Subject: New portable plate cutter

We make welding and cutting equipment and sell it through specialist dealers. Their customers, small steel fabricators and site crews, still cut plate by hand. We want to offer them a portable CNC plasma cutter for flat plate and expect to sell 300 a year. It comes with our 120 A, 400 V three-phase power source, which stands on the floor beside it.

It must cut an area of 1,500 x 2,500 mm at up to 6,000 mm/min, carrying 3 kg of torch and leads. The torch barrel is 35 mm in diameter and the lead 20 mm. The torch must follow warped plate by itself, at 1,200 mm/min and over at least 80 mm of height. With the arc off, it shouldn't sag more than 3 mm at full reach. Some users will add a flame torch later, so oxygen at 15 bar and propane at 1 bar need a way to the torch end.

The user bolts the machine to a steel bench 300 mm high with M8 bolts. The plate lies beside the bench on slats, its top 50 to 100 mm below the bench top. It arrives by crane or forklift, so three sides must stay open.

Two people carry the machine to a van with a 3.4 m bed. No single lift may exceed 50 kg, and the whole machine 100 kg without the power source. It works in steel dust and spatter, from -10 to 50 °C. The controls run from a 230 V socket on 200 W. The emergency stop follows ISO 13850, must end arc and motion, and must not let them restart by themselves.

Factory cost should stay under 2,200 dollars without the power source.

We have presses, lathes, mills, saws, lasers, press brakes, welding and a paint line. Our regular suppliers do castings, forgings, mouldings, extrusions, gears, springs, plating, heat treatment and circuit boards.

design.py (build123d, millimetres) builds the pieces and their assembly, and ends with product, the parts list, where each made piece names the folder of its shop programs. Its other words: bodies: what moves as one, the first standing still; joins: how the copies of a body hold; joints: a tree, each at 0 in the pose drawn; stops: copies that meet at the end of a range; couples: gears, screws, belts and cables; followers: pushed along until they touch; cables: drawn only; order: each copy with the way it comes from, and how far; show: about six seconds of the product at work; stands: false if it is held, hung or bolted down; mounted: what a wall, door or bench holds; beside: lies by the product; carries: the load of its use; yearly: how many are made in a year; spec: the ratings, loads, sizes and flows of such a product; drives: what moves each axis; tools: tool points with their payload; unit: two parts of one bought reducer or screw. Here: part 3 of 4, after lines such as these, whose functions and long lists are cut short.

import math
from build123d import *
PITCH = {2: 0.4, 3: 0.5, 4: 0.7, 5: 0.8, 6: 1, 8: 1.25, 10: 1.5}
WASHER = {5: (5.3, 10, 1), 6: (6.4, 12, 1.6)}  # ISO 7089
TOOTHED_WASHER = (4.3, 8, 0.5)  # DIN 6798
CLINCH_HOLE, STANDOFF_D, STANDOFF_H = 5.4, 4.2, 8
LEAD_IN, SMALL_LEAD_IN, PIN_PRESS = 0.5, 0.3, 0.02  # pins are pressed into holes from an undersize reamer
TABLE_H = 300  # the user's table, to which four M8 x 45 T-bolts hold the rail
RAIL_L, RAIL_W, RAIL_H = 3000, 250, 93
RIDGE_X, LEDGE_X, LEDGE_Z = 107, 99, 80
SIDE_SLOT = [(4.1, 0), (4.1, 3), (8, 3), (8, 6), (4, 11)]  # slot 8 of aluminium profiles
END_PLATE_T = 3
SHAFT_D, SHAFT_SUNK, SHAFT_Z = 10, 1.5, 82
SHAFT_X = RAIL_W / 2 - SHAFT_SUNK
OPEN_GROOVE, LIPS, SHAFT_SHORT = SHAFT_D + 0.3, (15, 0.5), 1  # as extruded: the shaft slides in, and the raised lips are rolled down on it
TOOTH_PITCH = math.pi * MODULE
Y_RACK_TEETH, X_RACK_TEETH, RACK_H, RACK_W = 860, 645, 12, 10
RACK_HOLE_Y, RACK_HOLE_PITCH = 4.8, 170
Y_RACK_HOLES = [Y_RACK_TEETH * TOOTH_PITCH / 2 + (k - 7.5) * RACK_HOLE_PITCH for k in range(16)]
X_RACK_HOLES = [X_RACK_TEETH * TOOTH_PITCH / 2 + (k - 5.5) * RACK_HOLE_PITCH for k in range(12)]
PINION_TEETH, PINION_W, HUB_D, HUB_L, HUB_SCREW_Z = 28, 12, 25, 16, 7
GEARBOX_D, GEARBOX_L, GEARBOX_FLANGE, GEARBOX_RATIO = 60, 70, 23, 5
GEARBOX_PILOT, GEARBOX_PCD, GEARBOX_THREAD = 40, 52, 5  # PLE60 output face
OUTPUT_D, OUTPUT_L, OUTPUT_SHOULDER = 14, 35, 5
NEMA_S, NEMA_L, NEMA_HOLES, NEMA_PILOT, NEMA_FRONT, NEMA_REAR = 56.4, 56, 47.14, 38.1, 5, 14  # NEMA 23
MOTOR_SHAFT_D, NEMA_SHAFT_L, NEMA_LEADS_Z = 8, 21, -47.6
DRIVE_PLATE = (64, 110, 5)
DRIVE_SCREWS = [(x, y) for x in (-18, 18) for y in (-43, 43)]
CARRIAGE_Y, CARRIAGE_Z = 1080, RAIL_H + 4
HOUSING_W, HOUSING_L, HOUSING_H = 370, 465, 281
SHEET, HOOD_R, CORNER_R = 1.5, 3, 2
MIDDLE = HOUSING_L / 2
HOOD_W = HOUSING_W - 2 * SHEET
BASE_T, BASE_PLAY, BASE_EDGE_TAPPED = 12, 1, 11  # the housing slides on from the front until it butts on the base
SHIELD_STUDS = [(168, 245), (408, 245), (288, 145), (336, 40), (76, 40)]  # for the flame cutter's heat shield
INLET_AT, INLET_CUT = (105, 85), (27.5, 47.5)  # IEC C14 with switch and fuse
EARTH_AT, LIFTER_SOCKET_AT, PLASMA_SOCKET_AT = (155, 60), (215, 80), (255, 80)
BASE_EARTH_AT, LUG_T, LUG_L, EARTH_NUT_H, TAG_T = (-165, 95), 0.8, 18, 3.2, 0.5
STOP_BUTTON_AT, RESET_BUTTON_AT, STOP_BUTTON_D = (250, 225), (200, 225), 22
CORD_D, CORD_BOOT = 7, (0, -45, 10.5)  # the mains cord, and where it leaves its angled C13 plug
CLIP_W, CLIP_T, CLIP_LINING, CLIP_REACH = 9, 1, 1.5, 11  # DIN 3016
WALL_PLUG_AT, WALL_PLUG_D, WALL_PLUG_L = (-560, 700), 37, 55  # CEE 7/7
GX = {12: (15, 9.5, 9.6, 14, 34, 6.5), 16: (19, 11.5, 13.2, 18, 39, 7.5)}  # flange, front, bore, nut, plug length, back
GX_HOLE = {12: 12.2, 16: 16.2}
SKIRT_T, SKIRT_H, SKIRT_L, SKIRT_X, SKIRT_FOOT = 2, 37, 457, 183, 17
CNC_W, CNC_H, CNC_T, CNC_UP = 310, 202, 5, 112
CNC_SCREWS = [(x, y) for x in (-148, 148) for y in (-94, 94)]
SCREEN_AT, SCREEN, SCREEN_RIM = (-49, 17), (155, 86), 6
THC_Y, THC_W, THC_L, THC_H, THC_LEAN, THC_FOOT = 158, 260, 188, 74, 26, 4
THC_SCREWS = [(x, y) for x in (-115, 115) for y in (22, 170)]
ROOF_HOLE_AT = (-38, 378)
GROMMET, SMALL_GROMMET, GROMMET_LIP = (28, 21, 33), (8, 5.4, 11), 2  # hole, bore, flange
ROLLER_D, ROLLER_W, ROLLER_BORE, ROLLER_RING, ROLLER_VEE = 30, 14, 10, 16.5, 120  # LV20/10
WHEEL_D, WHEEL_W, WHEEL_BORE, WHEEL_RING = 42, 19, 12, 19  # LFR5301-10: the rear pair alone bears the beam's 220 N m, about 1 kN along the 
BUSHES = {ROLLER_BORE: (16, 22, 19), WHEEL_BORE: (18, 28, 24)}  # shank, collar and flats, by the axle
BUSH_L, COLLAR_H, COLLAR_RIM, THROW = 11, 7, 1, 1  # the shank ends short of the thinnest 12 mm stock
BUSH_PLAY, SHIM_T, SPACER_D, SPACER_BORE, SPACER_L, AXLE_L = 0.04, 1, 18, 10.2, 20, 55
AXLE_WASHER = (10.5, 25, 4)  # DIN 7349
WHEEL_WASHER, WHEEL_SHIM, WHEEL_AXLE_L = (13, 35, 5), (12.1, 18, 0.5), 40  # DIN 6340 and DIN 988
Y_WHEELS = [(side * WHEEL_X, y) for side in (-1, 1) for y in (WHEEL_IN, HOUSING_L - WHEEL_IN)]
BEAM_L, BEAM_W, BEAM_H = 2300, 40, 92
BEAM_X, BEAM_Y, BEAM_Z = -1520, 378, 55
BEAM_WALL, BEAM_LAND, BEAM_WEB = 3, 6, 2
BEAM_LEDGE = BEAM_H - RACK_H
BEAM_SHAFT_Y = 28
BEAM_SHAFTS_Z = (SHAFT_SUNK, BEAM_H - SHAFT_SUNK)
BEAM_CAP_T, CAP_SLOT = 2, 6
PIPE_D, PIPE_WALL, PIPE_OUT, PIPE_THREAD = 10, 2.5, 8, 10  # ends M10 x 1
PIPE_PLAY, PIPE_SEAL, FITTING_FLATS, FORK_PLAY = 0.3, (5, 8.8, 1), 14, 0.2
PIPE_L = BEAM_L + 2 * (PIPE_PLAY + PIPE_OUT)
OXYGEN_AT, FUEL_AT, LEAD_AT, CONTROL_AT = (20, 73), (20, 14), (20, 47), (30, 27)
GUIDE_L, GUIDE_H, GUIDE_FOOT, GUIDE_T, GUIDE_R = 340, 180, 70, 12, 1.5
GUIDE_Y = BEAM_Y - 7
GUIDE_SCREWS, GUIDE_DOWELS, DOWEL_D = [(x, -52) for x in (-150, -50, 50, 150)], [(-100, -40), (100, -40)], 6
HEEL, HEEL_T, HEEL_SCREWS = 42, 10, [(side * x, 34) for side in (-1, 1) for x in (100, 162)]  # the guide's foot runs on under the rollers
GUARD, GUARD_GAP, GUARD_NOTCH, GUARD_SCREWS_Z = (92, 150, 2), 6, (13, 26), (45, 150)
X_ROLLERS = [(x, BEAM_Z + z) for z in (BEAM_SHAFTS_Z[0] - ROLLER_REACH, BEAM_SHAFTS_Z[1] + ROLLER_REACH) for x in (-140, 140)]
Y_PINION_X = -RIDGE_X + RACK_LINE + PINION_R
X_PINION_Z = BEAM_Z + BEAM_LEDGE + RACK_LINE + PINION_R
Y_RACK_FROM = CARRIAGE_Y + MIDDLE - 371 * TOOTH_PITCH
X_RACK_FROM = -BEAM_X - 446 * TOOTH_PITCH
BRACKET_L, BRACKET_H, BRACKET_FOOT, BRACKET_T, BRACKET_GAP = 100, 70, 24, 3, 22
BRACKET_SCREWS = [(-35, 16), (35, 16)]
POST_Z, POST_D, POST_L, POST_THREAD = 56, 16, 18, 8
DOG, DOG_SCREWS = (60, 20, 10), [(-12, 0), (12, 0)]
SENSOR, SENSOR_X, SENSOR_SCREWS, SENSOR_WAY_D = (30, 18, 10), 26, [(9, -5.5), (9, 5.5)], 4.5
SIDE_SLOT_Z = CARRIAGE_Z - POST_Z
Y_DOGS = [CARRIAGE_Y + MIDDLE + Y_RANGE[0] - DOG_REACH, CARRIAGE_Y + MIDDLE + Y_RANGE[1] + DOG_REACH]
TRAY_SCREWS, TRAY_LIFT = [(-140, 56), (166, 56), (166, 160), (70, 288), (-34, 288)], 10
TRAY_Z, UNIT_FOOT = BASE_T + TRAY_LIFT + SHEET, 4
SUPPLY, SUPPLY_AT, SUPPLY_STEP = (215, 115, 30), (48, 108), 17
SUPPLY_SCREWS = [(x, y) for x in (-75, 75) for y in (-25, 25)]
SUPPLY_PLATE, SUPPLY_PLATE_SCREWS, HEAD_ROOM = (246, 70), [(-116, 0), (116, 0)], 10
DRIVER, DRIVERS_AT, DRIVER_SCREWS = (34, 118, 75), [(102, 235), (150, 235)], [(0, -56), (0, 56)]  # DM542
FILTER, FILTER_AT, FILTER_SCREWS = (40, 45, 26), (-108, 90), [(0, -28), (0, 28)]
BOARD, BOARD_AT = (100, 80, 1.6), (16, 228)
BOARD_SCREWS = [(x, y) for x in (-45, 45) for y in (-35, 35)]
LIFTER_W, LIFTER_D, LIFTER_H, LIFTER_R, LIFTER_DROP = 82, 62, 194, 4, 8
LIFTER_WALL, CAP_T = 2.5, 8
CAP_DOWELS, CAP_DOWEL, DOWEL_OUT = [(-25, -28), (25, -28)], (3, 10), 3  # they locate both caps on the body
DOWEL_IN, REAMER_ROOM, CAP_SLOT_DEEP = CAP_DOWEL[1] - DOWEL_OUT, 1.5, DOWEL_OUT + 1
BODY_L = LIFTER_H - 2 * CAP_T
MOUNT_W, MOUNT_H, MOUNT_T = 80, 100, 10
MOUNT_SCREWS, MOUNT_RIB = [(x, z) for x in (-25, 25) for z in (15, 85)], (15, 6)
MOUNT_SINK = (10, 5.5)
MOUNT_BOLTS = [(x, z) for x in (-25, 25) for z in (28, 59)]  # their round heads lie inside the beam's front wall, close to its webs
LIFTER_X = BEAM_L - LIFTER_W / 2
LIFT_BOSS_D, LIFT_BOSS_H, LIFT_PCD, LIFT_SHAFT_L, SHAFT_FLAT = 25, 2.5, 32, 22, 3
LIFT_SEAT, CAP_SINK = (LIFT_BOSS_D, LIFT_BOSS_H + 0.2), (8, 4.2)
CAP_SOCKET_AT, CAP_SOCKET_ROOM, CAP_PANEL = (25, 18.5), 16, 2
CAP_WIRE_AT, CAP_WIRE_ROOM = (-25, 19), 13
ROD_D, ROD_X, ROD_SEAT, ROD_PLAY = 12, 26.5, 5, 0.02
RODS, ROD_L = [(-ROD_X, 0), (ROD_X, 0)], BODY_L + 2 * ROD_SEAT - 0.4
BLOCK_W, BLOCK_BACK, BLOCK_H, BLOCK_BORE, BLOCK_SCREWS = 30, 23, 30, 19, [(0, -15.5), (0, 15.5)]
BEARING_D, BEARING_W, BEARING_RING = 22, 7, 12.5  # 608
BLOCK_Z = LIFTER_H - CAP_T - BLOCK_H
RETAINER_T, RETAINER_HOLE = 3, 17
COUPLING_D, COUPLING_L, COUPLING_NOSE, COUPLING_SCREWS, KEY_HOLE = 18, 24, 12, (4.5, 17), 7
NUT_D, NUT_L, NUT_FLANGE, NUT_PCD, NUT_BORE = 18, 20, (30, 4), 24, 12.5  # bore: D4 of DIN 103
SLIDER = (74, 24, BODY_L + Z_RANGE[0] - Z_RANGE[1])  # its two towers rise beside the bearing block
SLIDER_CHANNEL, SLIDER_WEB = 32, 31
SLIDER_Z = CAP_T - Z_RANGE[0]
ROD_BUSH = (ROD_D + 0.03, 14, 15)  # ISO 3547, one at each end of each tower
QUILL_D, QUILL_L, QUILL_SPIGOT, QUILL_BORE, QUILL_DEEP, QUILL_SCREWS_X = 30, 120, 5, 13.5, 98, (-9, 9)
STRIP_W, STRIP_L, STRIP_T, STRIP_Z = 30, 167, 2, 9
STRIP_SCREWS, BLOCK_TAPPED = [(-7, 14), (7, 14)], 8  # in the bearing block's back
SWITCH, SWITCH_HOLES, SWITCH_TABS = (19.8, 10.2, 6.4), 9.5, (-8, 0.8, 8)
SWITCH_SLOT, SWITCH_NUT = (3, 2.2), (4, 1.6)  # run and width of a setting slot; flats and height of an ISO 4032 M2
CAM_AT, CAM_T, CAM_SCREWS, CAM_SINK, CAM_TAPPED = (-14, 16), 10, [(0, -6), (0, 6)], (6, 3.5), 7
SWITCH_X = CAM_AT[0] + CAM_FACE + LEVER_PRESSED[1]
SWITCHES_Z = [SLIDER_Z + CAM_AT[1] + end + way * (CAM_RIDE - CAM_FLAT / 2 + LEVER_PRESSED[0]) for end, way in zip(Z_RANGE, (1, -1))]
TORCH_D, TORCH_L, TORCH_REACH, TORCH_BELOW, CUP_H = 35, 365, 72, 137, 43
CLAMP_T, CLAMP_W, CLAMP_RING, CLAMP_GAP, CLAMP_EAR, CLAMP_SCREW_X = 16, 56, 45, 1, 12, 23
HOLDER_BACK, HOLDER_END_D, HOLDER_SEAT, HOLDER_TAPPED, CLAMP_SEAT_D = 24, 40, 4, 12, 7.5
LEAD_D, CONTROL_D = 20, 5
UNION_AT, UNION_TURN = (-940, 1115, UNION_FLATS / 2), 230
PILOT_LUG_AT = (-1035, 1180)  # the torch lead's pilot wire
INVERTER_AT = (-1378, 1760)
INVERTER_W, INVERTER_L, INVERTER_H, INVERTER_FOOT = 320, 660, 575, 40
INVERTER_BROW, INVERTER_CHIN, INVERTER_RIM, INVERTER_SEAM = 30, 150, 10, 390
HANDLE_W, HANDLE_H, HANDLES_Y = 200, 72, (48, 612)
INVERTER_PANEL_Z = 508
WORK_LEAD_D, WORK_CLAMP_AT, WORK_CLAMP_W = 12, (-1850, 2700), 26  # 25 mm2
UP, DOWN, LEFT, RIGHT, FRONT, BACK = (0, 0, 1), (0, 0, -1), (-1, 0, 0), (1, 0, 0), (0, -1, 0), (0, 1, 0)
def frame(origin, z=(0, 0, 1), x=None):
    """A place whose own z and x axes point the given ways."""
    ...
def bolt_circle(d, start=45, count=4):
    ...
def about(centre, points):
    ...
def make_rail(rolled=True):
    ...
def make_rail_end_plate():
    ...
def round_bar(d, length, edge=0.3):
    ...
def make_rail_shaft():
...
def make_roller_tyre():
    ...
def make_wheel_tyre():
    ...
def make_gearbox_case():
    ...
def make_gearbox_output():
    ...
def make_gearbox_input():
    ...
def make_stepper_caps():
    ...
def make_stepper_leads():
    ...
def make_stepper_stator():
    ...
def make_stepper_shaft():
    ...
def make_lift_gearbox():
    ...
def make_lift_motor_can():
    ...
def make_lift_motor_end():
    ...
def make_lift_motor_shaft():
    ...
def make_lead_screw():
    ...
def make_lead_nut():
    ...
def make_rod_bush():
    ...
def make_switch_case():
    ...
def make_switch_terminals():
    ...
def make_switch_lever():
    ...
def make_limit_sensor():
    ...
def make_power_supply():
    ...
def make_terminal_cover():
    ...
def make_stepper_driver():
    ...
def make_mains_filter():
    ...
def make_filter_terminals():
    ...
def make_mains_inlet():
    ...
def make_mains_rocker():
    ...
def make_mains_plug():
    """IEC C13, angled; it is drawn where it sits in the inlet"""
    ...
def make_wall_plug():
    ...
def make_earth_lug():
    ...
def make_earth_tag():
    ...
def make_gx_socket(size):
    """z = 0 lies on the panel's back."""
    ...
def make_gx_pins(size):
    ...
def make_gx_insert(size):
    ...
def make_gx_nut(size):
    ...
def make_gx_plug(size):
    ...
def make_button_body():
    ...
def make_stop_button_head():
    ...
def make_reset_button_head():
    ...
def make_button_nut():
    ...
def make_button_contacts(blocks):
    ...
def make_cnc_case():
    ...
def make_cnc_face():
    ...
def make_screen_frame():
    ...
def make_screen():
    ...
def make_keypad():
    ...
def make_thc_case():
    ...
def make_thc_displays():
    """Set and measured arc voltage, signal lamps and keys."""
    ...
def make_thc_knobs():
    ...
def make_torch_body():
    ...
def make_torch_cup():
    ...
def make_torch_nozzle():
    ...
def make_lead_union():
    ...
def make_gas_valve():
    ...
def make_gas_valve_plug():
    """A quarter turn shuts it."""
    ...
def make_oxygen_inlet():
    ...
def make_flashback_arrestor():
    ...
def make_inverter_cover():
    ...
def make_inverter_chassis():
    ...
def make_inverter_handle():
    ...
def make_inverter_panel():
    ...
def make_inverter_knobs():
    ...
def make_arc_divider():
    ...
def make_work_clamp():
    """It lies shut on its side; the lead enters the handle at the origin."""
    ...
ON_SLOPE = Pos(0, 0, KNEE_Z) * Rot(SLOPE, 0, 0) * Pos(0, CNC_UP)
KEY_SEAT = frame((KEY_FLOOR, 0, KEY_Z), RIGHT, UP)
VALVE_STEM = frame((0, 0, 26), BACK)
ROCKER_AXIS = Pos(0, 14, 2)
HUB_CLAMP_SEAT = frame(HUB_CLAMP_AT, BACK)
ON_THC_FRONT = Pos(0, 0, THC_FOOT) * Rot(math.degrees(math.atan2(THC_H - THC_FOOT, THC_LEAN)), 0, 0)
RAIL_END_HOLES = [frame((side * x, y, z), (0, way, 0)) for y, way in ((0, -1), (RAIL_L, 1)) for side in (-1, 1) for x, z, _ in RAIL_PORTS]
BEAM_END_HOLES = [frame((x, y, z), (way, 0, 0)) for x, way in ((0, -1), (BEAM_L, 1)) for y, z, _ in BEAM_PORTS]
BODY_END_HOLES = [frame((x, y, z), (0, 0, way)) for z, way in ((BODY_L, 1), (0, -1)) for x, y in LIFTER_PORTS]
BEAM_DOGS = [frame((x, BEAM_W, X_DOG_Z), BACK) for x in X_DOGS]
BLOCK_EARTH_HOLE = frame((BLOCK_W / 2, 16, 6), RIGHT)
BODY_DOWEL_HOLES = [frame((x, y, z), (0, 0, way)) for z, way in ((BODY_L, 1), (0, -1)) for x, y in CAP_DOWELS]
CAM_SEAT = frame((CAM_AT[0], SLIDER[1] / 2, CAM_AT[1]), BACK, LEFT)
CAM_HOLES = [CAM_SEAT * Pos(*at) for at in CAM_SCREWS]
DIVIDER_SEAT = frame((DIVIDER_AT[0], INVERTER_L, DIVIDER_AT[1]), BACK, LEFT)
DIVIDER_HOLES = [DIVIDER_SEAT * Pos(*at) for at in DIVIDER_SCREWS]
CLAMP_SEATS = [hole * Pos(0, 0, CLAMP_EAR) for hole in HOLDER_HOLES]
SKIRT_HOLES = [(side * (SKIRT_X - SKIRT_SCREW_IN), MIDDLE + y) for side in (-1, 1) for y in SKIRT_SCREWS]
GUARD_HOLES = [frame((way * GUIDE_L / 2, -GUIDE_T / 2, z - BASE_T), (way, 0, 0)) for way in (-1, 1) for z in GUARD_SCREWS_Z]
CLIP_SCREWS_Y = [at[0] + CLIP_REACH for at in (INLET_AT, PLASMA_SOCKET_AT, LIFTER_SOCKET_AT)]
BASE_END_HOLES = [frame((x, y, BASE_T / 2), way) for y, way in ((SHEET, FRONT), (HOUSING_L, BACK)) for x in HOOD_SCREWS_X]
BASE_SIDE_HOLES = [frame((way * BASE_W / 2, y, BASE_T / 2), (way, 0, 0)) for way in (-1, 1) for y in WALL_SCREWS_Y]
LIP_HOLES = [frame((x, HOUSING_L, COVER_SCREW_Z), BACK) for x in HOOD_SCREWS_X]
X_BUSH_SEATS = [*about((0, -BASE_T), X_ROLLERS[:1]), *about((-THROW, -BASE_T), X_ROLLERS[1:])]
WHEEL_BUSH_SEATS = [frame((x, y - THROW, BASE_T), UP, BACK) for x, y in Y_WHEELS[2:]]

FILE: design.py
BASE_SEATS = {WHEEL_BORE: [frame((x, y, 0), DOWN) for x, y in Y_WHEELS[:2]], BUSHES[WHEEL_BORE][0]: WHEEL_BUSH_SEATS,
              DOWEL_D - PIN_PRESS: [Pos(x, GUIDE_Y + y, BASE_T) for x, y in GUIDE_DOWELS]}
GUIDE_SEATS = {BUSHES[ROLLER_BORE][0]: [frame((x, 0, z), BACK) for x, z in X_BUSH_SEATS]}
SENSOR_WAYS = [(-RAIL_W / 2 - BRACKET_GAP + SENSOR[2] / 2, MIDDLE + y) for y in (-60, 60)]
BRACKET_SENSOR_HOLES = [(side * (SENSOR_X + x), POST_Z + z) for side in (1, -1) for x, z in SENSOR_SCREWS]
DRIVER_NUTS, FILTER_NUTS = [nut for at in DRIVERS_AT for nut in about(at, DRIVER_SCREWS)], about(FILTER_AT, FILTER_SCREWS)
TRAY_NUTS = [*DRIVER_NUTS, *FILTER_NUTS, *about(SUPPLY_AT, SUPPLY_PLATE_SCREWS)]
LEFT_WALL_HOLES = [(EARTH_AT, 4), (LIFTER_SOCKET_AT, GX_HOLE[12]), (PLASMA_SOCKET_AT, GX_HOLE[16]),
                   *[(at, STOP_BUTTON_D + 0.3) for at in (STOP_BUTTON_AT, RESET_BUTTON_AT)]]
STRIP_SWITCH_HOLES = [(SWITCH_X, z + side * SWITCH_HOLES / 2) for z in SWITCHES_Z for side in (-1, 1)]

# ======== Places in the product
FLIP = Rot(180, 0, 0)
ON_RAIL = Pos(0, 0, TABLE_H)
ON_CARRIAGE = ON_RAIL * Pos(0, CARRIAGE_Y, CARRIAGE_Z)
ON_BEAM = ON_CARRIAGE * Pos(BEAM_X, BEAM_Y, BEAM_Z)
ON_LIFTER = ON_BEAM * Pos(LIFTER_X, -MOUNT_T - LIFTER_D / 2, -LIFTER_DROP)
ON_SLIDER = ON_LIFTER * Pos(0, 0, SLIDER_Z)
ON_NUT = ON_SLIDER * Pos(0, 0, SLIDER_WEB)
ON_CLAMP = ON_SLIDER * Pos(0, -TORCH_REACH, HOLDER_SEAT - QUILL_L - CLAMP_T)
ON_TORCH = ON_CLAMP * Pos(0, 0, -TORCH_BELOW)
ON_LIFT_MOTOR = ON_LIFTER * Pos(0, 0, LIFTER_H) * FLIP
ON_BLOCK = ON_LIFTER * Pos(0, 0, BLOCK_Z)
ON_SCREW = ON_BLOCK * Rot(0, 0, -90)
ON_STRIP = ON_LIFTER * frame((0, BLOCK_BACK + STRIP_T, 0), FRONT)
ON_MOUNT = ON_BEAM * frame((LIFTER_X, -MOUNT_T, 0), BACK, LEFT)
ON_CNC = ON_CARRIAGE * ON_SLOPE
ON_CNC_FACE = ON_CNC * Pos(0, 0, CNC_T)
ON_THC = ON_CARRIAGE * Pos(0, THC_Y, HOUSING_H)
ON_LIP = [ON_CARRIAGE * hole for hole in LIP_HOLES]
ON_TRAY = ON_CARRIAGE * Pos(0, 0, TRAY_Z)
ON_SUPPLY_PLATE = ON_TRAY * Pos(*SUPPLY_AT)
ON_SUPPLY = ON_SUPPLY_PLATE * Pos(0, 0, SHEET) * Rot(0, 0, 180)
ON_BOARD = ON_TRAY * Pos(*BOARD_AT, STANDOFF_H - SHEET)
ON_RIGHT_WALL = ON_CARRIAGE * frame((HOOD_W / 2, 0, 0), RIGHT)
ON_LEFT_WALL = ON_CARRIAGE * frame((-HOOD_W / 2, 0, 0), LEFT, FRONT)
ON_UNION = Pos(*UNION_AT) * Rot(0, 0, UNION_TURN) * frame((0, 0, 0), RIGHT)
ON_PILOT_LUG = Pos(*PILOT_LUG_AT) * Rot(0, 0, 65)
ON_WALL_PLUG = frame((*WALL_PLUG_AT, WALL_PLUG_D / 2), FRONT)
ON_WORK_CLAMP = Pos(*WORK_CLAMP_AT) * Rot(0, 0, -60)
ON_INVERTER = Pos(*INVERTER_AT)
ON_INVERTER_PANEL = ON_INVERTER * frame((0, INVERTER_BROW, INVERTER_PANEL_Z), FRONT)


def in_left_wall(at, out=0):
    return ON_LEFT_WALL * Pos(-at[0], at[1], out)


ON_Y_RACK = ON_RAIL * frame((-RIDGE_X, Y_RACK_FROM + Y_RACK_TEETH * TOOTH_PITCH, LEDGE_Z), UP, FRONT)
ON_X_RACK = ON_BEAM * frame((X_RACK_FROM, RACK_W, BEAM_LEDGE), FRONT)
RACK_SCREWS = [rack * Pos(x, RACK_HOLE_Y, RACK_W) for rack, holes in ((ON_Y_RACK, Y_RACK_HOLES), (ON_X_RACK, X_RACK_HOLES)) for x in holes]
GUIDE_WASHERS = [ON_CARRIAGE * Pos(x, GUIDE_Y + y, BASE_T + z) for screws, z in ((GUIDE_SCREWS, GUIDE_T), (HEEL_SCREWS, HEEL_T)) for x, y in screws]
Y_AXLES = [ON_CARRIAGE * frame((x, y, 0), DOWN, BACK) for x, y in Y_WHEELS]
X_AXLES = [ON_CARRIAGE * frame((x, GUIDE_Y, z), BACK) for x, z in X_ROLLERS]
WHEELS = [axle * Pos(0, 0, WHEEL_WASHER[2] + WHEEL_SHIM[2]) for axle in Y_AXLES]
ROLLERS = [axle * Pos(0, 0, COLLAR_H + SPACER_L + SHIM_T) for axle in X_AXLES]
DRIVES = [ON_CARRIAGE * frame((Y_PINION_X, MIDDLE, BASE_T + DRIVE_PLATE[2]), DOWN, LEFT),
          ON_CARRIAGE * frame((0, GUIDE_Y - GUIDE_T - DRIVE_PLATE[2], X_PINION_Z), BACK, DOWN)]
STEPPERS = [drive * Pos(0, 0, -GEARBOX_L) * Rot(0, 0, turn) for drive, turn in zip(DRIVES, (-90, 0))]
BRACKETS = [ON_CARRIAGE * frame((-RAIL_W / 2 - BRACKET_GAP, MIDDLE, 0), DOWN, FRONT), ON_CARRIAGE * Pos(0, BEAM_Y + BEAM_W + BRACKET_GAP, BASE_T)]
SENSORS = [bracket * frame((side * SENSOR_X, 0, POST_Z), FRONT, (side, 0, 0)) for bracket in BRACKETS for side in (1, -1)]
DOGS = [*[ON_RAIL * frame((-RAIL_W / 2, y, SIDE_SLOT_Z), LEFT) for y in Y_DOGS], *[ON_BEAM * dog for dog in BEAM_DOGS]]
BEAM_CAPS = [ON_BEAM * frame((x, 0, 0), RIGHT) for x in (-BEAM_CAP_T, BEAM_L)]
FUEL_IN, OXYGEN_IN = (ON_BEAM * frame((-PIPE_PLAY, *at), LEFT, FRONT) for at in (FUEL_AT, OXYGEN_AT))
FUEL_OUT, OXYGEN_OUT = (ON_BEAM * frame((BEAM_L + PIPE_PLAY, *at), RIGHT) for at in (FUEL_AT, OXYGEN_AT))
GAS_VALVES = [FUEL_IN * Rot(0, 0, 120), OXYGEN_OUT]  # each gas has a cock and an arrestor
CLIPS = [in_left_wall((y, BASE_T / 2), SHEET) for y in CLIP_SCREWS_Y]  # the trailing cables pull on the base and not on their plugs
LIFTER_SOCKETS = [in_left_wall(LIFTER_SOCKET_AT), ON_LIFTER * Pos(*CAP_SOCKET_AT, LIFTER_H - CAP_PANEL)]
END_SWITCHES = [ON_LIFTER * frame((SWITCH_X, BLOCK_BACK - SWITCH[2], SWITCHES_Z[0]), BACK, DOWN), ON_LIFTER * frame((SWITCH_X, BLOCK_BACK, SWITCHES_Z[1]), FRONT, UP)]
EARTH_POINTS = [in_left_wall(EARTH_AT) * FLIP, ON_CARRIAGE * Pos(*BASE_EARTH_AT, BASE_T) * Rot(0, 0, 180)]
EARTH_LUGS = [EARTH_POINTS[0] * Pos(0, 0, TOOTHED_WASHER[2]), EARTH_POINTS[0] * Pos(0, 0, TOOTHED_WASHER[2] + LUG_T + EARTH_NUT_H) * Rot(0, 0, 180),
              EARTH_POINTS[1] * Pos(0, 0, TOOTHED_WASHER[2])]
ON_TIES = BEAM_CAPS[1] * Pos(0, 0, BEAM_CAP_T + GROMMET_LIP)  # they bear on the grommets and keep the floor's drag from torch and plug
NEMA_CORNERS = [(x * NEMA_HOLES / 2, y * NEMA_HOLES / 2) for x in (-1, 1) for y in (-1, 1)]

if __name__ == "__main__":
    def put(piece, places):
        return [place * piece for place in places]

    def pattern(places, points, z=0, turn=Rot(0, 0, 0)):
        return [place * Pos(x, y, z) * turn for place in places for x, y in points]

    def raised(places, z):
        return [place * Pos(0, 0, z) for place in places]

    assembly = Compound(children=[
        ON_RAIL * make_rail(),  # Rail-1

        *put(make_rail_shaft(), [ON_RAIL * frame((side * SHAFT_X, SHAFT_SHORT, SHAFT_Z), BACK) for side in (-1, 1)]),  # Rail shaft
        *put(make_rail_end_plate(), [ON_RAIL * frame((0, y, 0), FRONT) for y in (0, RAIL_L + END_PLATE_T)]),  # Rail end plate
        *put(make_button_screw(6, 16), raised([ON_RAIL * hole for hole in RAIL_END_HOLES], END_PLATE_T)),  # End plate screw
        ON_Y_RACK * make_y_rack(),  # Y rack-1
        ON_X_RACK * make_x_rack(),  # X rack-1
        *put(make_button_screw(4, 16), RACK_SCREWS),  # Rack screw
        *put(make_slot_nut(), pattern(DOGS[:2], DOG_SCREWS, -SIDE_SLOT[1][1])),  # Slot nut
        *put(make_limit_dog(), DOGS),  # Limit dog
        *put(make_sunk_screw(6, 20), pattern(DOGS[:2], DOG_SCREWS, DOG[2])),  # Rail dog screw
        *put(make_sunk_screw(6, 16), pattern(DOGS[2:], DOG_SCREWS, DOG[2])),  # Beam dog screw

        ON_CARRIAGE * make_carriage_base(),  # Carriage base-1
        *put(make_skirt(), [ON_CARRIAGE * frame((side * SKIRT_X, MIDDLE, 0), DOWN, (0, -side, 0)) for side in (-1, 1)]),  # Skirt
        *put(make_button_screw(4, 10), pattern([ON_CARRIAGE], SKIRT_HOLES, -SKIRT_T, FLIP)),  # Skirt screw
        ON_CARRIAGE * Pos(0, GUIDE_Y, BASE_T) * make_beam_guide(),  # Beam guide-1
        *put(round_bar(DOWEL_D, 20, LEAD_IN), pattern([ON_CARRIAGE], about((0, GUIDE_Y), GUIDE_DOWELS), 2)),  # Guide dowel
        *put(make_ring(*WASHER[6]), GUIDE_WASHERS),  # Guide washer
        *put(make_cap_screw(6, 25), raised(GUIDE_WASHERS, WASHER[6][2])),  # Guide screw
        *put(make_beam_guard(), [ON_CARRIAGE * frame((x, 0, 0), RIGHT) for x in (-GUIDE_L / 2 - GUARD[2], GUIDE_L / 2)]),  # Beam guard
        *put(make_button_screw(4, 10), raised([ON_CARRIAGE * Pos(0, GUIDE_Y, BASE_T) * hole for hole in GUARD_HOLES], GUARD[2])),  # Guard screw
        *put(make_wheel_eccentric(), [ON_CARRIAGE * seat for seat in WHEEL_BUSH_SEATS]),  # Wheel eccentric
        *put(make_ring(*WHEEL_WASHER), Y_AXLES + raised(Y_AXLES[:2], -BASE_T - WHEEL_WASHER[2])),  # Wheel washer
        *put(make_ring(*WHEEL_SHIM), raised(WHEELS, -WHEEL_SHIM[2])),  # Wheel shim
        *put(make_ring(WHEEL_BORE, WHEEL_RING, WHEEL_W), WHEELS),  # Wheel inner ring
        *put(make_wheel_tyre(), WHEELS),  # Wheel outer ring
        *put(make_shoulder_screw(WHEEL_BORE, WHEEL_AXLE_L), raised(WHEELS, WHEEL_W - WHEEL_AXLE_L)),  # Short axle
        *put(make_flange_nut(10), pattern(raised(Y_AXLES[:2], -WHEEL_WASHER[2]) + raised(Y_AXLES[2:], -COLLAR_H), [(0, 0)], -BASE_T, FLIP)),  # Wheel nut
        X_AXLES[0] * make_plain_bush(),  # Plain bush-1
        *put(make_eccentric_bush(), pattern(X_AXLES[1:], [(-THROW, 0)])),  # Eccentric bush
        *put(make_roller_spacer(), raised(X_AXLES, COLLAR_H)),  # Roller spacer
        *put(make_ring(ROLLER_BORE + 0.1, 16, SHIM_T), raised(ROLLERS, -SHIM_T)),  # Roller shim
        *put(make_ring(ROLLER_BORE, ROLLER_RING, ROLLER_W), ROLLERS),  # Roller inner ring
        *put(make_roller_tyre(), ROLLERS),  # Roller outer ring
        *put(make_shoulder_screw(ROLLER_BORE, AXLE_L), raised(ROLLERS, ROLLER_W - AXLE_L)),  # Long axle
        *put(make_ring(*AXLE_WASHER), raised(X_AXLES, -GUIDE_T - AXLE_WASHER[2])),  # Axle washer
        *put(make_flange_nut(8), pattern(X_AXLES, [(0, 0)], -GUIDE_T - AXLE_WASHER[2], FLIP)),  # Axle nut

        *put(make_drive_plate(), DRIVES),  # Drive plate
        *put(make_gearbox_case(), DRIVES),  # Gearbox case
        *put(make_gearbox_output(), DRIVES),  # Gearbox output
        *put(make_gearbox_input(), DRIVES),  # Gearbox input
        *put(make_sunk_screw(GEARBOX_THREAD, 12), pattern(DRIVES, bolt_circle(GEARBOX_PCD), DRIVE_PLATE[2])),  # Gearbox screw
        *put(make_stepper_caps(), STEPPERS),  # Stepper caps
        *put(make_stepper_stator(), STEPPERS),  # Stepper stator
        *put(make_stepper_shaft(), STEPPERS),  # Stepper shaft
        *put(make_stepper_leads(), STEPPERS),  # Stepper leads
        *put(make_cap_screw(3, 10), [drive * HUB_CLAMP_SEAT for drive in DRIVES]),  # Hub clamp screw
        *put(make_cap_screw(5, 12), pattern(STEPPERS, NEMA_CORNERS, -NEMA_FRONT, FLIP)),  # Stepper screw
        *put(make_key(), [drive * KEY_SEAT for drive in DRIVES]),  # Key
        *put(make_pinion(), raised(DRIVES, OUTPUT_SHOULDER)),  # Pinion
        *put(make_set_screw(5, 5), [drive * frame((0, OUTPUT_D / 2 + 5, OUTPUT_SHOULDER + HUB_SCREW_Z), BACK) for drive in DRIVES]),  # Pinion set screw
        *put(make_ring(*WASHER[5]), pattern(DRIVES, DRIVE_SCREWS, 0, FLIP)),  # Drive washer
        *put(make_cap_screw(5, 16), pattern(DRIVES, DRIVE_SCREWS, -WASHER[5][2], FLIP)),  # Drive screw

        *put(make_stop_bracket(), BRACKETS),  # Stop bracket
        *put(make_cap_screw(5, 12), pattern(BRACKETS, BRACKET_SCREWS, BRACKET_T)),  # Bracket screw
        *put(make_stop_post(), [bracket * frame((0, 0, POST_Z), FRONT) for bracket in BRACKETS]),  # Stop post
        *put(make_cap_screw(8, 16), [bracket * frame((0, BRACKET_T, POST_Z), BACK) for bracket in BRACKETS]),  # Post screw
        *put(make_limit_sensor(), SENSORS),  # Limit sensor
        *put(make_cap_screw(3, 10), pattern(SENSORS, SENSOR_SCREWS, SENSOR[2] - 3)),  # Sensor screw

        ON_TRAY * Pos(0, 0, -SHEET) * make_tray(),  # Tray-1
        *put(make_ring(4.3, 8, TRAY_LIFT), pattern([ON_CARRIAGE], TRAY_SCREWS, BASE_T)),  # Tray spacer
        *put(make_cap_screw(4, 20), pattern([ON_TRAY], TRAY_SCREWS)),  # Tray screw
        *put(make_clinch_nut(), pattern(pattern([ON_TRAY], TRAY_NUTS) + pattern([ON_CNC], CNC_SCREWS) + ON_LIP, [(0, 0)], -SHEET, FLIP)),  # Clinch nut
        *put(make_ring(3, STANDOFF_D, STANDOFF_H), pattern([ON_BOARD], BOARD_SCREWS, -STANDOFF_H)),  # Standoff
        ON_SUPPLY_PLATE * make_supply_plate(),  # Supply plate-1
        ON_SUPPLY * make_power_supply(),  # Power supply-1
        ON_SUPPLY * make_terminal_cover(),  # Terminal cover-1
        *put(make_button_screw(4, 5), pattern([ON_SUPPLY_PLATE], SUPPLY_SCREWS, 0, FLIP)),  # Supply screw
        *put(make_button_screw(4, 6), pattern([ON_SUPPLY_PLATE], SUPPLY_PLATE_SCREWS, SHEET)),  # Supply plate screw
        *put(make_stepper_driver(), pattern([ON_TRAY], DRIVERS_AT)),  # Stepper driver
        ON_TRAY * Pos(*FILTER_AT) * make_mains_filter(),  # Mains filter-1
        ON_TRAY * Pos(*FILTER_AT) * make_filter_terminals(),  # Filter terminals-1
        *put(make_button_screw(4, 10), pattern([ON_TRAY], DRIVER_NUTS, UNIT_FOOT) + pattern([ON_TRAY], FILTER_NUTS, UNIT_FOOT + TOOTHED_WASHER[2])),  # Unit screw
        ON_BOARD * make_relay_board(),  # Relay board-1
        *put(make_button_screw(3, 6), pattern([ON_BOARD], BOARD_SCREWS, BOARD[2])),  # Board screw

        ON_CARRIAGE * make_hood(),  # Hood-1
        ON_RIGHT_WALL * make_right_wall(),  # Right wall-1
        ON_LEFT_WALL * make_left_wall(),  # Left wall-1
        ON_CARRIAGE * frame((0, HOUSING_L, 0), BACK, LEFT) * make_rear_cover(),  # Rear cover-1
        *put(make_button_screw(4, 10), raised([ON_CARRIAGE * hole for hole in raised(BASE_SIDE_HOLES, BASE_PLAY / 2) + BASE_END_HOLES] + ON_LIP, SHEET)),  # Housing screw
        *put(make_cable_clip(CORD_D), CLIPS[:2]),  # Cord clip
        CLIPS[2] * make_cable_clip(CONTROL_D),  # Cable clip-1
        *put(make_button_screw(4, 12), raised(CLIPS, CLIP_T)),  # Clip screw
        *put(round_bar(5, 8, 0.1), pattern([ON_RIGHT_WALL], SHIELD_STUDS)),  # Shield stud
        *put(make_dome_nut(), pattern([ON_RIGHT_WALL], SHIELD_STUDS, SHEET)),  # Shield nut
        in_left_wall(INLET_AT, SHEET) * make_mains_inlet(),  # Mains inlet-1
        in_left_wall(INLET_AT, SHEET) * ROCKER_AXIS * Rot(0, -9, 0) * make_mains_rocker(),  # Mains rocker-1
        in_left_wall(INLET_AT, SHEET) * make_mains_plug(),  # Mains plug-1
        ON_WALL_PLUG * make_wall_plug(),  # Wall plug-1
        in_left_wall(EARTH_AT, SHEET) * FLIP * round_bar(4, 12, 0.1),  # Earth stud-1
        *put(make_ring(*TOOTHED_WASHER), pattern([ON_TRAY], FILTER_NUTS, UNIT_FOOT) + EARTH_POINTS),  # Toothed washer
        *put(make_earth_lug(), EARTH_LUGS),  # Earth lug
        *put(make_nut(4, 7, EARTH_NUT_H), raised(EARTH_LUGS[:2], LUG_T)),  # Earth nut
        EARTH_LUGS[2] * Pos(0, 0, LUG_T) * make_button_screw(4, 10),  # Earth screw-1
        *put(make_gx_socket(12), LIFTER_SOCKETS),  # Lifter socket
        *put(make_gx_insert(12), LIFTER_SOCKETS),  # Lifter socket insert
        *put(make_gx_pins(12), LIFTER_SOCKETS),  # Lifter socket pins
        *put(make_gx_nut(12), [place * Pos(0, 0, panel - 2) for place, panel in zip(LIFTER_SOCKETS, (SHEET, CAP_PANEL))]),  # Lifter socket nut
        *put(make_gx_plug(12), LIFTER_SOCKETS),  # Lifter plug
        in_left_wall(PLASMA_SOCKET_AT) * make_gx_socket(16),  # Plasma socket-1
        in_left_wall(PLASMA_SOCKET_AT) * make_gx_insert(16),  # Plasma socket insert-1
        in_left_wall(PLASMA_SOCKET_AT) * make_gx_pins(16),  # Plasma socket pins-1
        in_left_wall(PLASMA_SOCKET_AT, SHEET - 2) * make_gx_nut(16),  # Plasma socket nut-1
        in_left_wall(PLASMA_SOCKET_AT) * make_gx_plug(16),  # Plasma plug-1
        in_left_wall(STOP_BUTTON_AT, SHEET) * make_button_body(),  # Stop button body-1
        in_left_wall(STOP_BUTTON_AT, SHEET) * make_stop_button_head(),  # Stop button head-1
        in_left_wall(STOP_BUTTON_AT, 2) * make_button_nut(),  # Stop button nut-1
        in_left_wall(STOP_BUTTON_AT, SHEET) * make_button_contacts(2),  # Stop button contacts-1
        in_left_wall(RESET_BUTTON_AT, SHEET) * make_button_body(),  # Reset button body-1
        in_left_wall(RESET_BUTTON_AT, SHEET) * make_reset_button_head(),  # Reset button head-1
        in_left_wall(RESET_BUTTON_AT, 2) * make_button_nut(),  # Reset button nut-1
        in_left_wall(RESET_BUTTON_AT, SHEET) * make_button_contacts(1),  # Reset button contacts-1
        ON_CARRIAGE * Pos(*ROOF_HOLE_AT, HOUSING_H - SHEET) * make_grommet(GROMMET, SHEET),  # Roof grommet-1

        ON_CNC * make_cnc_case(),  # CNC case-1
        ON_CNC_FACE * make_cnc_face(),  # CNC face-1
        ON_CNC_FACE * Pos(*SCREEN_AT) * make_screen_frame(),  # CNC screen frame-1
        ON_CNC_FACE * Pos(*SCREEN_AT) * make_screen(),  # CNC screen-1
        ON_CNC_FACE * make_keypad(),  # CNC keypad-1
        *put(make_button_screw(4, 10), pattern([ON_CNC_FACE], CNC_SCREWS)),  # CNC screw
        ON_THC * make_thc_case(),  # Height controller-1
        ON_THC * ON_THC_FRONT * make_thc_displays(),  # Height controller displays-1
        ON_THC * ON_THC_FRONT * make_thc_knobs(),  # Height controller knobs-1
        *put(make_button_screw(4, 10), pattern([ON_THC], THC_SCREWS, -SHEET, FLIP)),  # Roof screw

        ON_BEAM * make_beam(),  # Beam-1
        *put(make_beam_shaft(), [ON_BEAM * frame((SHAFT_SHORT, BEAM_SHAFT_Y, z), RIGHT) for z in BEAM_SHAFTS_Z]),  # Beam shaft
        *put(make_beam_cap(), BEAM_CAPS),  # Beam cap
        *put(make_button_screw(4, 12), raised([ON_BEAM * hole for hole in BEAM_END_HOLES], BEAM_CAP_T)),  # Beam cap screw
        *put(make_grommet(GROMMET, BEAM_CAP_T), pattern(BEAM_CAPS, [LEAD_AT])),  # Lead grommet
        *put(make_grommet(SMALL_GROMMET, BEAM_CAP_T), pattern(BEAM_CAPS, [CONTROL_AT]) + pattern([ON_LIFTER], [CAP_WIRE_AT], LIFTER_H - CAP_PANEL)),  # Cable grommet
        ON_TIES * Pos(*LEAD_AT) * make_cable_tie(LEAD_D),  # Lead tie-1
        ON_TIES * Pos(*CONTROL_AT) * make_cable_tie(CONTROL_D),  # Cable tie-1
        *put(make_gas_pipe(), raised([FUEL_OUT, OXYGEN_OUT], PIPE_OUT - PIPE_L)),  # Gas pipe
        *put(make_ring(*PIPE_SEAL), raised([FUEL_IN, OXYGEN_IN, FUEL_OUT, OXYGEN_OUT], PIPE_OUT)),  # Pipe seal
        *put(make_gas_valve(), GAS_VALVES),  # Gas valve
        *put(make_gas_valve_plug(), [valve * VALVE_STEM for valve in GAS_VALVES]),  # Gas valve knob
        OXYGEN_IN * make_oxygen_inlet(),  # Oxygen inlet-1
        FUEL_OUT * make_flashback_arrestor(),  # Flashback arrestor-1

        ON_MOUNT * make_lifter_plate(),  # Lifter plate-1
        *put(make_cap_screw(5, 10), pattern([ON_MOUNT], MOUNT_SCREWS, MOUNT_T - MOUNT_SINK[1])),  # Lifter plate screw
        *put(make_button_screw(6, 12), pattern([ON_MOUNT], MOUNT_BOLTS, MOUNT_T + BEAM_WALL)),  # Lifter bolt
        ON_LIFTER * Pos(0, 0, CAP_T) * make_lifter_body(),  # Lifter body-1
        *put(round_bar(*CAP_DOWEL), raised([ON_LIFTER * Pos(0, 0, CAP_T) * hole for hole in BODY_DOWEL_HOLES], -DOWEL_IN)),  # Cap dowel
        ON_LIFTER * Pos(0, 0, CAP_T + BODY_L) * make_top_cap(),  # Top cap-1
        ON_LIFTER * make_bottom_cap(),  # Bottom cap-1
        *put(make_button_screw(4, 16), raised([ON_LIFTER * Pos(0, 0, CAP_T) * hole for hole in BODY_END_HOLES], CAP_T)),  # Lifter cap screw
        ON_LIFT_MOTOR * make_lift_gearbox(),  # Lift gearbox-1
        ON_LIFT_MOTOR * make_lift_motor_can(),  # Lift motor-1
        ON_LIFT_MOTOR * make_lift_motor_end(),  # Lift motor end-1
        ON_LIFT_MOTOR * Rot(0, 0, 90) * make_lift_motor_shaft(),  # Lift motor shaft-1
        *put(make_cap_screw(4, 10), pattern([ON_LIFT_MOTOR], bolt_circle(LIFT_PCD), CAP_T - CAP_SINK[1])),  # Lift motor screw
        ON_BLOCK * make_bearing_block(),  # Bearing block-1
        ON_BLOCK * BLOCK_EARTH_HOLE * make_earth_tag(),  # Earth tag-1
        ON_BLOCK * BLOCK_EARTH_HOLE * Pos(0, 0, TAG_T) * make_button_screw(3, 6),  # Tag screw-1
        ON_BLOCK * make_ring(MOTOR_SHAFT_D, BEARING_RING, BEARING_W),  # Bearing inner ring-1
        ON_BLOCK * make_ring(BEARING_RING + 0.5, BEARING_D, BEARING_W),  # Bearing outer ring-1
        ON_BLOCK * FLIP * make_bearing_retainer(),  # Bearing retainer-1
        *put(make_sunk_screw(3, 40), pattern([ON_BLOCK], BLOCK_SCREWS, -RETAINER_T, FLIP)),  # Block screw
        ON_SCREW * Pos(0, 0, BEARING_W) * make_coupling(),  # Coupling-1
        *put(make_set_screw(4, 5), [ON_SCREW * frame((0, -SHAFT_FLAT - 5, BEARING_W + z), FRONT) for z in COUPLING_SCREWS]),  # Coupling set screw
        ON_SCREW * make_lead_screw(),  # Lead screw-1
        ON_NUT * make_lead_nut(),  # Lead nut-1
        *put(make_cap_screw(3, 45), pattern([ON_NUT], bolt_circle(NUT_PCD), NUT_FLANGE[1])),  # Quill screw
        *put(make_guide_rod(), pattern([ON_LIFTER], RODS, CAP_T - ROD_SEAT)),  # Guide rod
        ON_SLIDER * make_slider(),  # Slider-1
        *put(make_rod_bush(), pattern([ON_SLIDER], RODS) + pattern([ON_SLIDER], RODS, SLIDER[2] - ROD_BUSH[2])),  # Rod bush
        ON_SLIDER * CAM_SEAT * make_switch_cam(),  # Switch cam-1
        *put(make_cap_screw(3, 12), raised([ON_SLIDER * hole for hole in CAM_HOLES], CAM_T - CAM_SINK[1])),  # Cam screw
        ON_SLIDER * Pos(0, 0, -QUILL_L) * make_quill(),  # Quill-1
        ON_STRIP * make_switch_strip(),  # Switch strip-1
        *put(make_button_screw(3, 8), pattern([ON_STRIP], about((0, BLOCK_Z), STRIP_SCREWS), 0, FLIP)),  # Strip screw
        *put(make_switch_case(), END_SWITCHES),  # End switch
        *put(make_switch_terminals(), END_SWITCHES),  # End switch terminals
        *put(make_switch_lever(), END_SWITCHES),  # End switch lever
        *put(make_cap_screw(2, 10), pattern([ON_STRIP], STRIP_SWITCH_HOLES, STRIP_T + SWITCH[2])),  # Switch screw
        *put(make_nut(2, *SWITCH_NUT), pattern([ON_STRIP], STRIP_SWITCH_HOLES, 0, FLIP)),  # Switch nut
        ON_CLAMP * make_torch_holder(),  # Torch holder-1
        *put(make_cap_screw(5, 20), pattern([ON_CLAMP], [(x, TORCH_REACH) for x in QUILL_SCREWS_X], 0, FLIP)),  # Holder screw
        ON_CLAMP * make_clamp_cap(),  # Clamp cap-1
        *put(make_cap_screw(4, 20), [ON_CLAMP * seat for seat in CLAMP_SEATS]),  # Clamp screw
        ON_TORCH * make_torch_body(),  # Torch body-1
        ON_TORCH * make_torch_cup(),  # Torch cup-1
        ON_TORCH * make_torch_nozzle(),  # Torch nozzle-1
        ON_UNION * make_lead_union(),  # Torch lead plug-1
        ON_PILOT_LUG * make_earth_lug(),  # Pilot lug-1
        ON_WORK_CLAMP * make_work_clamp(),  # Work clamp-1

        ON_INVERTER * make_inverter_chassis(),  # Inverter-1
        ON_INVERTER * make_inverter_cover(),  # Inverter cover-1
        *put(make_inverter_handle(), pattern([ON_INVERTER], [(0, y) for y in HANDLES_Y], INVERTER_H)),  # Inverter handle
        ON_INVERTER_PANEL * make_inverter_panel(),  # Inverter panel-1
        ON_INVERTER_PANEL * make_inverter_knobs(),  # Inverter knobs-1

        ON_INVERTER * DIVIDER_SEAT * make_arc_divider(),  # Arc divider-1
        *put(make_button_screw(4, 10), raised([ON_INVERTER * hole for hole in DIVIDER_HOLES], SHEET)),  # Divider screw
    ])


# ======== The product
def copies(name, *numbers):
    """copies("Pin", 3) is Pin-1 to Pin-3, and copies("Pin", 3, 5) is Pin-3 to Pin-5."""
    first, last = numbers if len(numbers) == 2 else (1, numbers[0])
    return [f"{name}-{k}" for k in range(first, last + 1)]


def spot(place, x=0, y=0, z=0):
    return [round(v, 3) for v in (place * Pos(x, y, z)).position]


def heading(place, way=UP):
    return [round(b - a, 6) for a, b in zip(place.position, (place * Pos(*way)).position)]


def made(material, finish):
    return {"material": material, "finish": finish}


def bought(name, material, finish, grams, threads=None):
    return {"bought": name, "material": material, "finish": finish, "grams": grams, **({"threads": threads} if threads else {})}


def standard(name, finish="zinc steel"):
    return {"bought": name, "finish": finish}


def threads(d, start, end, places=((0, 0),), pitch=None, male=False):
    return [{"male": male, "d": d, "pitch": pitch or PITCH[d], "from": [x, y, start], "to": [x, y, end]} for x, y in places]


BLUE, BLACK, ALUMINIUM = "#2585d6 paint", "black paint", "aluminium"
CNC = "CNC cutting controller, 7-inch display, 2 axes, 24 V 15 W"
THC = "arc voltage torch height controller, 90 to 200 V set range, 24 V, motor output limited to 20 W"
INVERTER = "plasma cutting inverter 120 A, 400 V three-phase, with CNC socket"
TORCH = "straight machine plasma torch P80, 35 mm barrel"
STEPPER = "NEMA stepper motor 23, 56 x 56, D shaft 8, 1.2 N m"
GEARBOX = "planetary gearbox 60 mm, 5:1, NEMA 23 input with clamping hub, keyed shaft 14, 16 N m"
LIFT_MOTOR = "planetary gear motor 42 mm, 24 V, 420 rpm, 0.8 N m, with end cover"
LEAD_SCREW = "lead screw Tr12 x 3 x 153 with machined end and flanged bronze nut"
ROLLER = "V-groove track roller bearing LV20/10 2RS, 10 x 30 x 14"
WHEEL = "gothic-groove double-row track roller bearing LFR5301-10 2RS, 12 x 42 x 19"
MICROSWITCH = "roller-lever microswitch 19.8 x 10.2 x 6.4, changeover, 5 A, solder tags"
GAS_VALVE = "quarter-turn gas cock, M10 x 1 female to hose nipple, brass"
GAS_SOCKET = threads(PIPE_D, 0, PIPE_OUT + PIPE_SEAL[2], pitch=1)
BEARING = "sealed deep groove ball bearing 608-2RS, 8 x 22 x 7"
MAINS_INLET = "IEC appliance inlet with switch and fuse, C14, 10 A, snap-in, 1.5 mm"
MAINS_FILTER = "mains EMI filter 250 V 6 A, chassis mount, insulated tabs"
POWER_SUPPLY = "enclosed power supply 24 V 200 W, 8.8 A, 215 x 115 x 30, with terminal cover"
STOP_BUTTON = "emergency stop button 22 mm, 40 mm head, twist release, 2 NC"
RESET_BUTTON = "blue flush reset button 22 mm, momentary, 1 NO"
GX12, GX16 = "GX aviation connector, 12 mm panel socket, 7 pins, 125 V, 3 A", "GX aviation connector, 16 mm panel socket, 8 pins, 125 V, 5 A"

MADE = {
    "Rail": {**made("aluminium 6063-T6", ALUMINIUM), "set": True},
    "Rail shaft": made("hardened shaft steel", "ground steel"),
    "Rail end plate": made("mild steel S235", BLACK),
    "Y rack": made("steel C45", BLACK),  # both racks are too long for the blacking bath: thin black e-coat
    "X rack": made("steel C45", BLACK),
    "Carriage base": made("aluminium 6061-T6", ALUMINIUM),
    "Skirt": made("steel DC01", BLACK),
    "Beam guide": made("aluminium 6061-T6", ALUMINIUM),
    "Plain bush": made("free-cutting steel 11SMnPb30", "blackened steel"),
    "Eccentric bush": made("free-cutting steel 11SMnPb30", "blackened steel"),
    "Roller spacer": made("free-cutting steel 11SMnPb30", "blackened steel"),
    "Drive plate": made("mild steel S235", "zinc steel"),
    "Pinion": made("steel C45", "ground steel"),
    "Stop bracket": made("mild steel S235", "zinc steel"),
    "Stop post": made("free-cutting steel 11SMnPb30", "blackened steel"),
    "Tray": made("galvanised steel DX51D", "zinc steel"),
    "Relay board": made("FR4", "green plastic"),
    "Hood": made("steel DC01", BLUE),
    "Right wall": made("steel DC01", BLUE),
    "Left wall": made("steel DC01", BLUE),
    "Beam": {**made("aluminium 6063-T6", ALUMINIUM), "set": True},
    "Beam shaft": made("hardened shaft steel", "ground steel"),
    "Beam cap": made("aluminium 5052-H32", ALUMINIUM),
    "Gas pipe": made("brass C260", "brass"),
    "Lifter plate": made("aluminium 6061-T6", ALUMINIUM),
    "Lifter body": made("aluminium 6063-T6", BLACK),
    "Top cap": made("aluminium 6061-T6", "black anodised"),
    "Bottom cap": made("aluminium 6061-T6", "black anodised"),
    "Bearing block": made("aluminium 6061-T6", ALUMINIUM),
    "Bearing retainer": made("mild steel S235", "zinc steel"),
    "Coupling": made("free-cutting steel 11SMnPb30", "blackened steel"),
    "Guide rod": made("hardened shaft steel", "ground steel"),
    "Slider": made("aluminium 6061-T6", ALUMINIUM),
    "Quill": made("aluminium 6061-T6", ALUMINIUM),
    "Switch strip": made("galvanised steel DX51D", "zinc steel"),
    "Torch holder": made("aluminium 6061-T6", ALUMINIUM),
    "Clamp cap": made("aluminium 6061-T6", ALUMINIUM),
    "Beam guard": made("steel DC01", BLACK),
    "Supply plate": made("galvanised steel DX51D", "zinc steel"),
    "Rear cover": made("steel DC01", BLUE),
    "Wheel eccentric": made("free-cutting steel 11SMnPb30", "blackened steel"),
    "Limit dog": made("mild steel S235", "zinc steel"),
    "Switch cam": made("acetal (POM)", "white plastic"),
}

# Set screws, and the screws of racks, drives, stops and the lifter's inside, go in with medium threadlocker.
BOUGHT = {
    "End plate screw": standard("ISO7380 M6x16", "blackened steel"),
    "Rack screw": standard("ISO7380 M4x16", "blackened steel"),
    "Rail dog screw": standard("ISO10642 M6x20"),
    "Beam dog screw": standard("ISO10642 M6x16"),
    "Guard screw": standard("ISO7380 M4x10", "blackened steel"),
    "Guide washer": standard("ISO7089 M6"),
    **dict.fromkeys(["Skirt screw", "Unit screw", "Housing screw", "CNC screw", "Roof screw", "Earth screw", "Divider screw"], standard("ISO7380 M4x10")),
    **dict.fromkeys(["Sensor screw", "Hub clamp screw"], standard("ISO4762 M3x10")),
    **dict.fromkeys(["Stepper screw", "Bracket screw"], standard("ISO4762 M5x12")),
    "Guide dowel": standard("ISO2338 6x20", "steel"),
    "Guide screw": standard("ISO4762 M6x25"),
    "Gearbox screw": standard("ISO10642 M5x12"),
    "Pinion set screw": standard("ISO4026 M5x5"),
    "Drive washer": standard("ISO7089 M5"),
    "Drive screw": standard("ISO4762 M5x16"),
    "Post screw": standard("ISO4762 M8x16"),
    "Tray screw": standard("ISO4762 M4x20"),
    "Clinch nut": standard("CLINCH M4"),
    "Standoff": standard("STANDOFF M3x8"),
    "Supply screw": standard("ISO7380 M4x5"),
    "Supply plate screw": standard("ISO7380 M4x6"),
    **dict.fromkeys(["Board screw", "Tag screw"], standard("ISO7380 M3x6")),
    "Shield stud": standard("STUD M5x8"),
    "Shield nut": standard("DIN1587 M5", "blackened steel"),
    "Earth stud": standard("STUD M4x12"),
    "Earth nut": standard("ISO4032 M4"),
    **dict.fromkeys(["Beam cap screw", "Clip screw"], standard("ISO7380 M4x12")),
    "Lifter plate screw": standard("ISO4762 M5x10"),
    "Lifter bolt": standard("ISO7380 M6x12"),
    "Lifter cap screw": standard("ISO7380 M4x16", "blackened steel"),
    "Lift motor screw": standard("ISO4762 M4x10"),
    "Block screw": standard("ISO10642 M3x40"),
    "Coupling set screw": standard("ISO4026 M4x5"),
    "Quill screw": standard("ISO4762 M3x45"),
    "Cap dowel": standard("ISO2338 3x10", "steel"),
    "Cam screw": standard("ISO4762 M3x12"),
    "Strip screw": standard("ISO7380 M3x8"),
    "Switch screw": standard("ISO4762 M2x10"),
    "Switch nut": standard("ISO4032 M2"),
    "Holder screw": standard("ISO4762 M5x20"),
    "Clamp screw": standard("ISO4762 M4x20"),
    "Slot nut": bought("T-slot nut for profile, slot 8, M6, slide-in", "steel", "zinc steel", 12, threads(6, 1.5, -6)),
    "Wheel washer": bought("hardened clamp washer 13 x 35 x 5, DIN 6340", "hardened steel", "blackened steel", 32),
    "Wheel shim": bought("shim ring 12 x 18 x 0.5, steel, DIN 988", "steel", "steel", 0.55),
    "Wheel inner ring": bought(WHEEL, "bearing steel", "ground steel", 25),
    "Wheel outer ring": bought(WHEEL, "bearing steel", "ground steel", 110),
    "Wheel nut": bought("flange nut M10, serrated, class 8, zinc plated, DIN 6923", "steel, class 8", "zinc steel", 12, threads(10, 0, 10)),
    "Axle nut": bought("flange nut M8, serrated, class 8, zinc plated, DIN 6923", "steel, class 8", "zinc steel", 7.9, threads(8, 0, 8)),
    "Toothed washer": bought("toothed lock washer M4, DIN 6798 A", "spring steel", "zinc steel", 0.15),
    "Roller shim": bought("shim ring 10 x 16 x 1, steel, DIN 988", "steel", "steel", 1),
    "Roller inner ring": bought(ROLLER, "bearing steel", "ground steel", 14),
    "Roller outer ring": bought(ROLLER, "bearing steel", "ground steel", 42),
    "Short axle": bought("shoulder screw 12 x 40, M10, ISO 7379, 12.9", "alloy steel 12.9", "steel", 60, threads(10, -3.5, -16, male=True)),
    "Long axle": bought("shoulder screw 10 x 55, M8, ISO 7379, 12.9", "alloy steel 12.9", "steel", 48, threads(8, -2.8, -13, male=True)),
    "Axle washer": bought("heavy washer 10.5 x 25 x 4, DIN 7349", "steel", "zinc steel", 12.7),
    "Gearbox case": bought(GEARBOX, "steel and aluminium", ALUMINIUM, 560,
                           threads(GEARBOX_THREAD, 0, -10, bolt_circle(GEARBOX_PCD)) + threads(5, -GEARBOX_L, 10 - GEARBOX_L, NEMA_CORNERS)),
    "Gearbox output": bought(GEARBOX, "hardened steel", "ground steel", 290),
    "Gearbox input": bought(GEARBOX, "hardened steel", "ground steel", 58,
                            [{"male": False, "d": 3, "pitch": PITCH[3], "from": spot(HUB_CLAMP_SEAT, z=-4.5), "to": spot(HUB_CLAMP_SEAT, z=-12)}]),
    "Stepper caps": bought(STEPPER, "die-cast aluminium", ALUMINIUM, 106),
    "Stepper stator": bought(STEPPER, "laminated steel", BLACK, 585),
    "Stepper shaft": bought(STEPPER, "stainless steel 303", "ground steel", 9.4),
    "Stepper leads": bought(STEPPER, "copper wire in pvc", "red plastic", 0.36),
    "Key": bought("parallel key DIN6885 A 5 x 5 x 25, steel C45", "steel C45", "steel", 4.7),
    "Limit sensor": bought("flat inductive proximity sensor 30 x 18 x 10, 5 mm range, NPN NC, 24 V", "pbt", "yellow plastic", 20),
    "Tray spacer": bought("aluminium spacer 4.3 x 8 x 10", ALUMINIUM, ALUMINIUM, 1),
    "Power supply": bought(POWER_SUPPLY, ALUMINIUM, ALUMINIUM, 660, threads(4, 0, 4, SUPPLY_SCREWS)),
    "Terminal cover": bought(POWER_SUPPLY, "pc", "clear", 2),
    "Stepper driver": bought("stepper driver DM542, 20 to 50 V, 4.2 A peak", ALUMINIUM, BLACK, 280),
    "Mains filter": bought(MAINS_FILTER, "tinplate", "steel", 90),
    "Filter terminals": bought(MAINS_FILTER, "pa6", "white plastic", 2),
    "Mains inlet": bought(MAINS_INLET, "pa6", "black plastic", 27),
    "Mains rocker": bought(MAINS_INLET, "pc", "red plastic", 1.5),
    "Mains plug": bought("angled IEC C13 connector 10 A 250 V, moulded on its 3 x 1 mm2 cord", "pvc", "black plastic", 25),
    "Wall plug": bought("earthed mains plug 16 A 250 V, moulded on its cord", "pvc", "black plastic", 45),
    "Cord clip": bought("rubber-lined cable clamp (P-clip) 7 x 9, DIN 3016", "steel", "zinc steel", 3),
    "Cable clip": bought("rubber-lined cable clamp (P-clip) 5 x 9, DIN 3016", "steel", "zinc steel", 2.5),
    **dict.fromkeys(["Earth lug", "Pilot lug"], bought("ring terminal M4, 2.5 mm2, bare", "copper", "tin", 1)),
    "Earth tag": bought("solder tag M3, tinned", "brass", "tin", 0.2),
    "Lifter socket": bought(GX12, "zinc alloy", "nickel", 5.3, threads(12, 0, GX[12][1], pitch=1, male=True)),
    "Lifter socket insert": bought(GX12, "phenolic", "black plastic", 0.6),
    "Lifter socket pins": bought(GX12, "brass", "brass", 0.45),
    "Lifter socket nut": bought(GX12, "brass", "nickel", 1, threads(12, 2, 4, pitch=1)),
    "Lifter plug": bought("GX aviation plug GX12-7, 7 contacts, 5 mm cable, 125 V, 3 A", "zinc alloy", "nickel", 13, threads(12, 4.5, GX[12][1], pitch=1)),
    "Plasma socket": bought(GX16, "zinc alloy", "nickel", 9.6, threads(16, 0, GX[16][1], pitch=1, male=True)),
    "Plasma socket insert": bought(GX16, "phenolic", "black plastic", 1.2),
    "Plasma socket pins": bought(GX16, "brass", "brass", 0.9),
    "Plasma socket nut": bought(GX16, "brass", "nickel", 1.4, threads(16, 2, 4, pitch=1)),
    "Plasma plug": bought("GX aviation plug GX16-8, 8 contacts, 7 mm cable, 125 V, 5 A", "zinc alloy", "nickel", 24, threads(16, 4.5, GX[16][1], pitch=1)),
    "Stop button body": bought(STOP_BUTTON, "pa6", "black plastic", 14, threads(STOP_BUTTON_D, -13, -0.5, pitch=1.5, male=True)),
    "Stop button head": bought(STOP_BUTTON, "pa6", "red plastic", 14),
    "Stop button nut": bought(STOP_BUTTON, "pa6", "grey plastic", 4, threads(STOP_BUTTON_D, -8, -2, pitch=1.5)),
    "Stop button contacts": bought(STOP_BUTTON, "pa6", "grey plastic", 28),
    "Reset button body": bought(RESET_BUTTON, "pa6", "black plastic", 14, threads(STOP_BUTTON_D, -13, -0.5, pitch=1.5, male=True)),
    "Reset button head": bought(RESET_BUTTON, "pa6", "blue plastic", 1),
    "Reset button nut": bought(RESET_BUTTON, "pa6", "grey plastic", 4, threads(STOP_BUTTON_D, -8, -2, pitch=1.5)),
    "Reset button contacts": bought(RESET_BUTTON, "pa6", "grey plastic", 17),
    "Roof grommet": bought("rubber grommet for a 28 mm hole, 28 x 21, 1.5 mm panel", "rubber", "black rubber", 3),
    "Lead grommet": bought("rubber grommet for a 28 mm hole, 28 x 21, 2 mm panel", "rubber", "black rubber", 3),
    "Cable grommet": bought("rubber grommet for an 8 mm hole, 8 x 5.4, 2 mm panel", "rubber", "black rubber", 0.4),
    "Lead tie": bought("cable tie 4.8 x 200, black, cut off", "pa6", "black plastic", 0.6),
    "Cable tie": bought("cable tie 4.8 x 120, black, cut off", "pa6", "black plastic", 0.3),
    "CNC case": bought(CNC, "steel", "#74777c paint", 1550),
    "CNC face": bought(CNC, "pc", "#1e1f24 plastic", 45),
    "CNC screen frame": bought(CNC, "pc", "#c4c6ca plastic", 7),
    "CNC screen": bought(CNC, "glass", "#1c2422 plastic", 150),
    "CNC keypad": bought(CNC, "pc", "#c4c8d0 plastic", 24),
    "Height controller": bought(THC, "steel", "#34343e paint", 1450, threads(4, 0, 10, THC_SCREWS)),
    "Height controller displays": bought(THC, "pc", "#78828f plastic", 15),
    "Height controller knobs": bought(THC, ALUMINIUM, ALUMINIUM, 20),
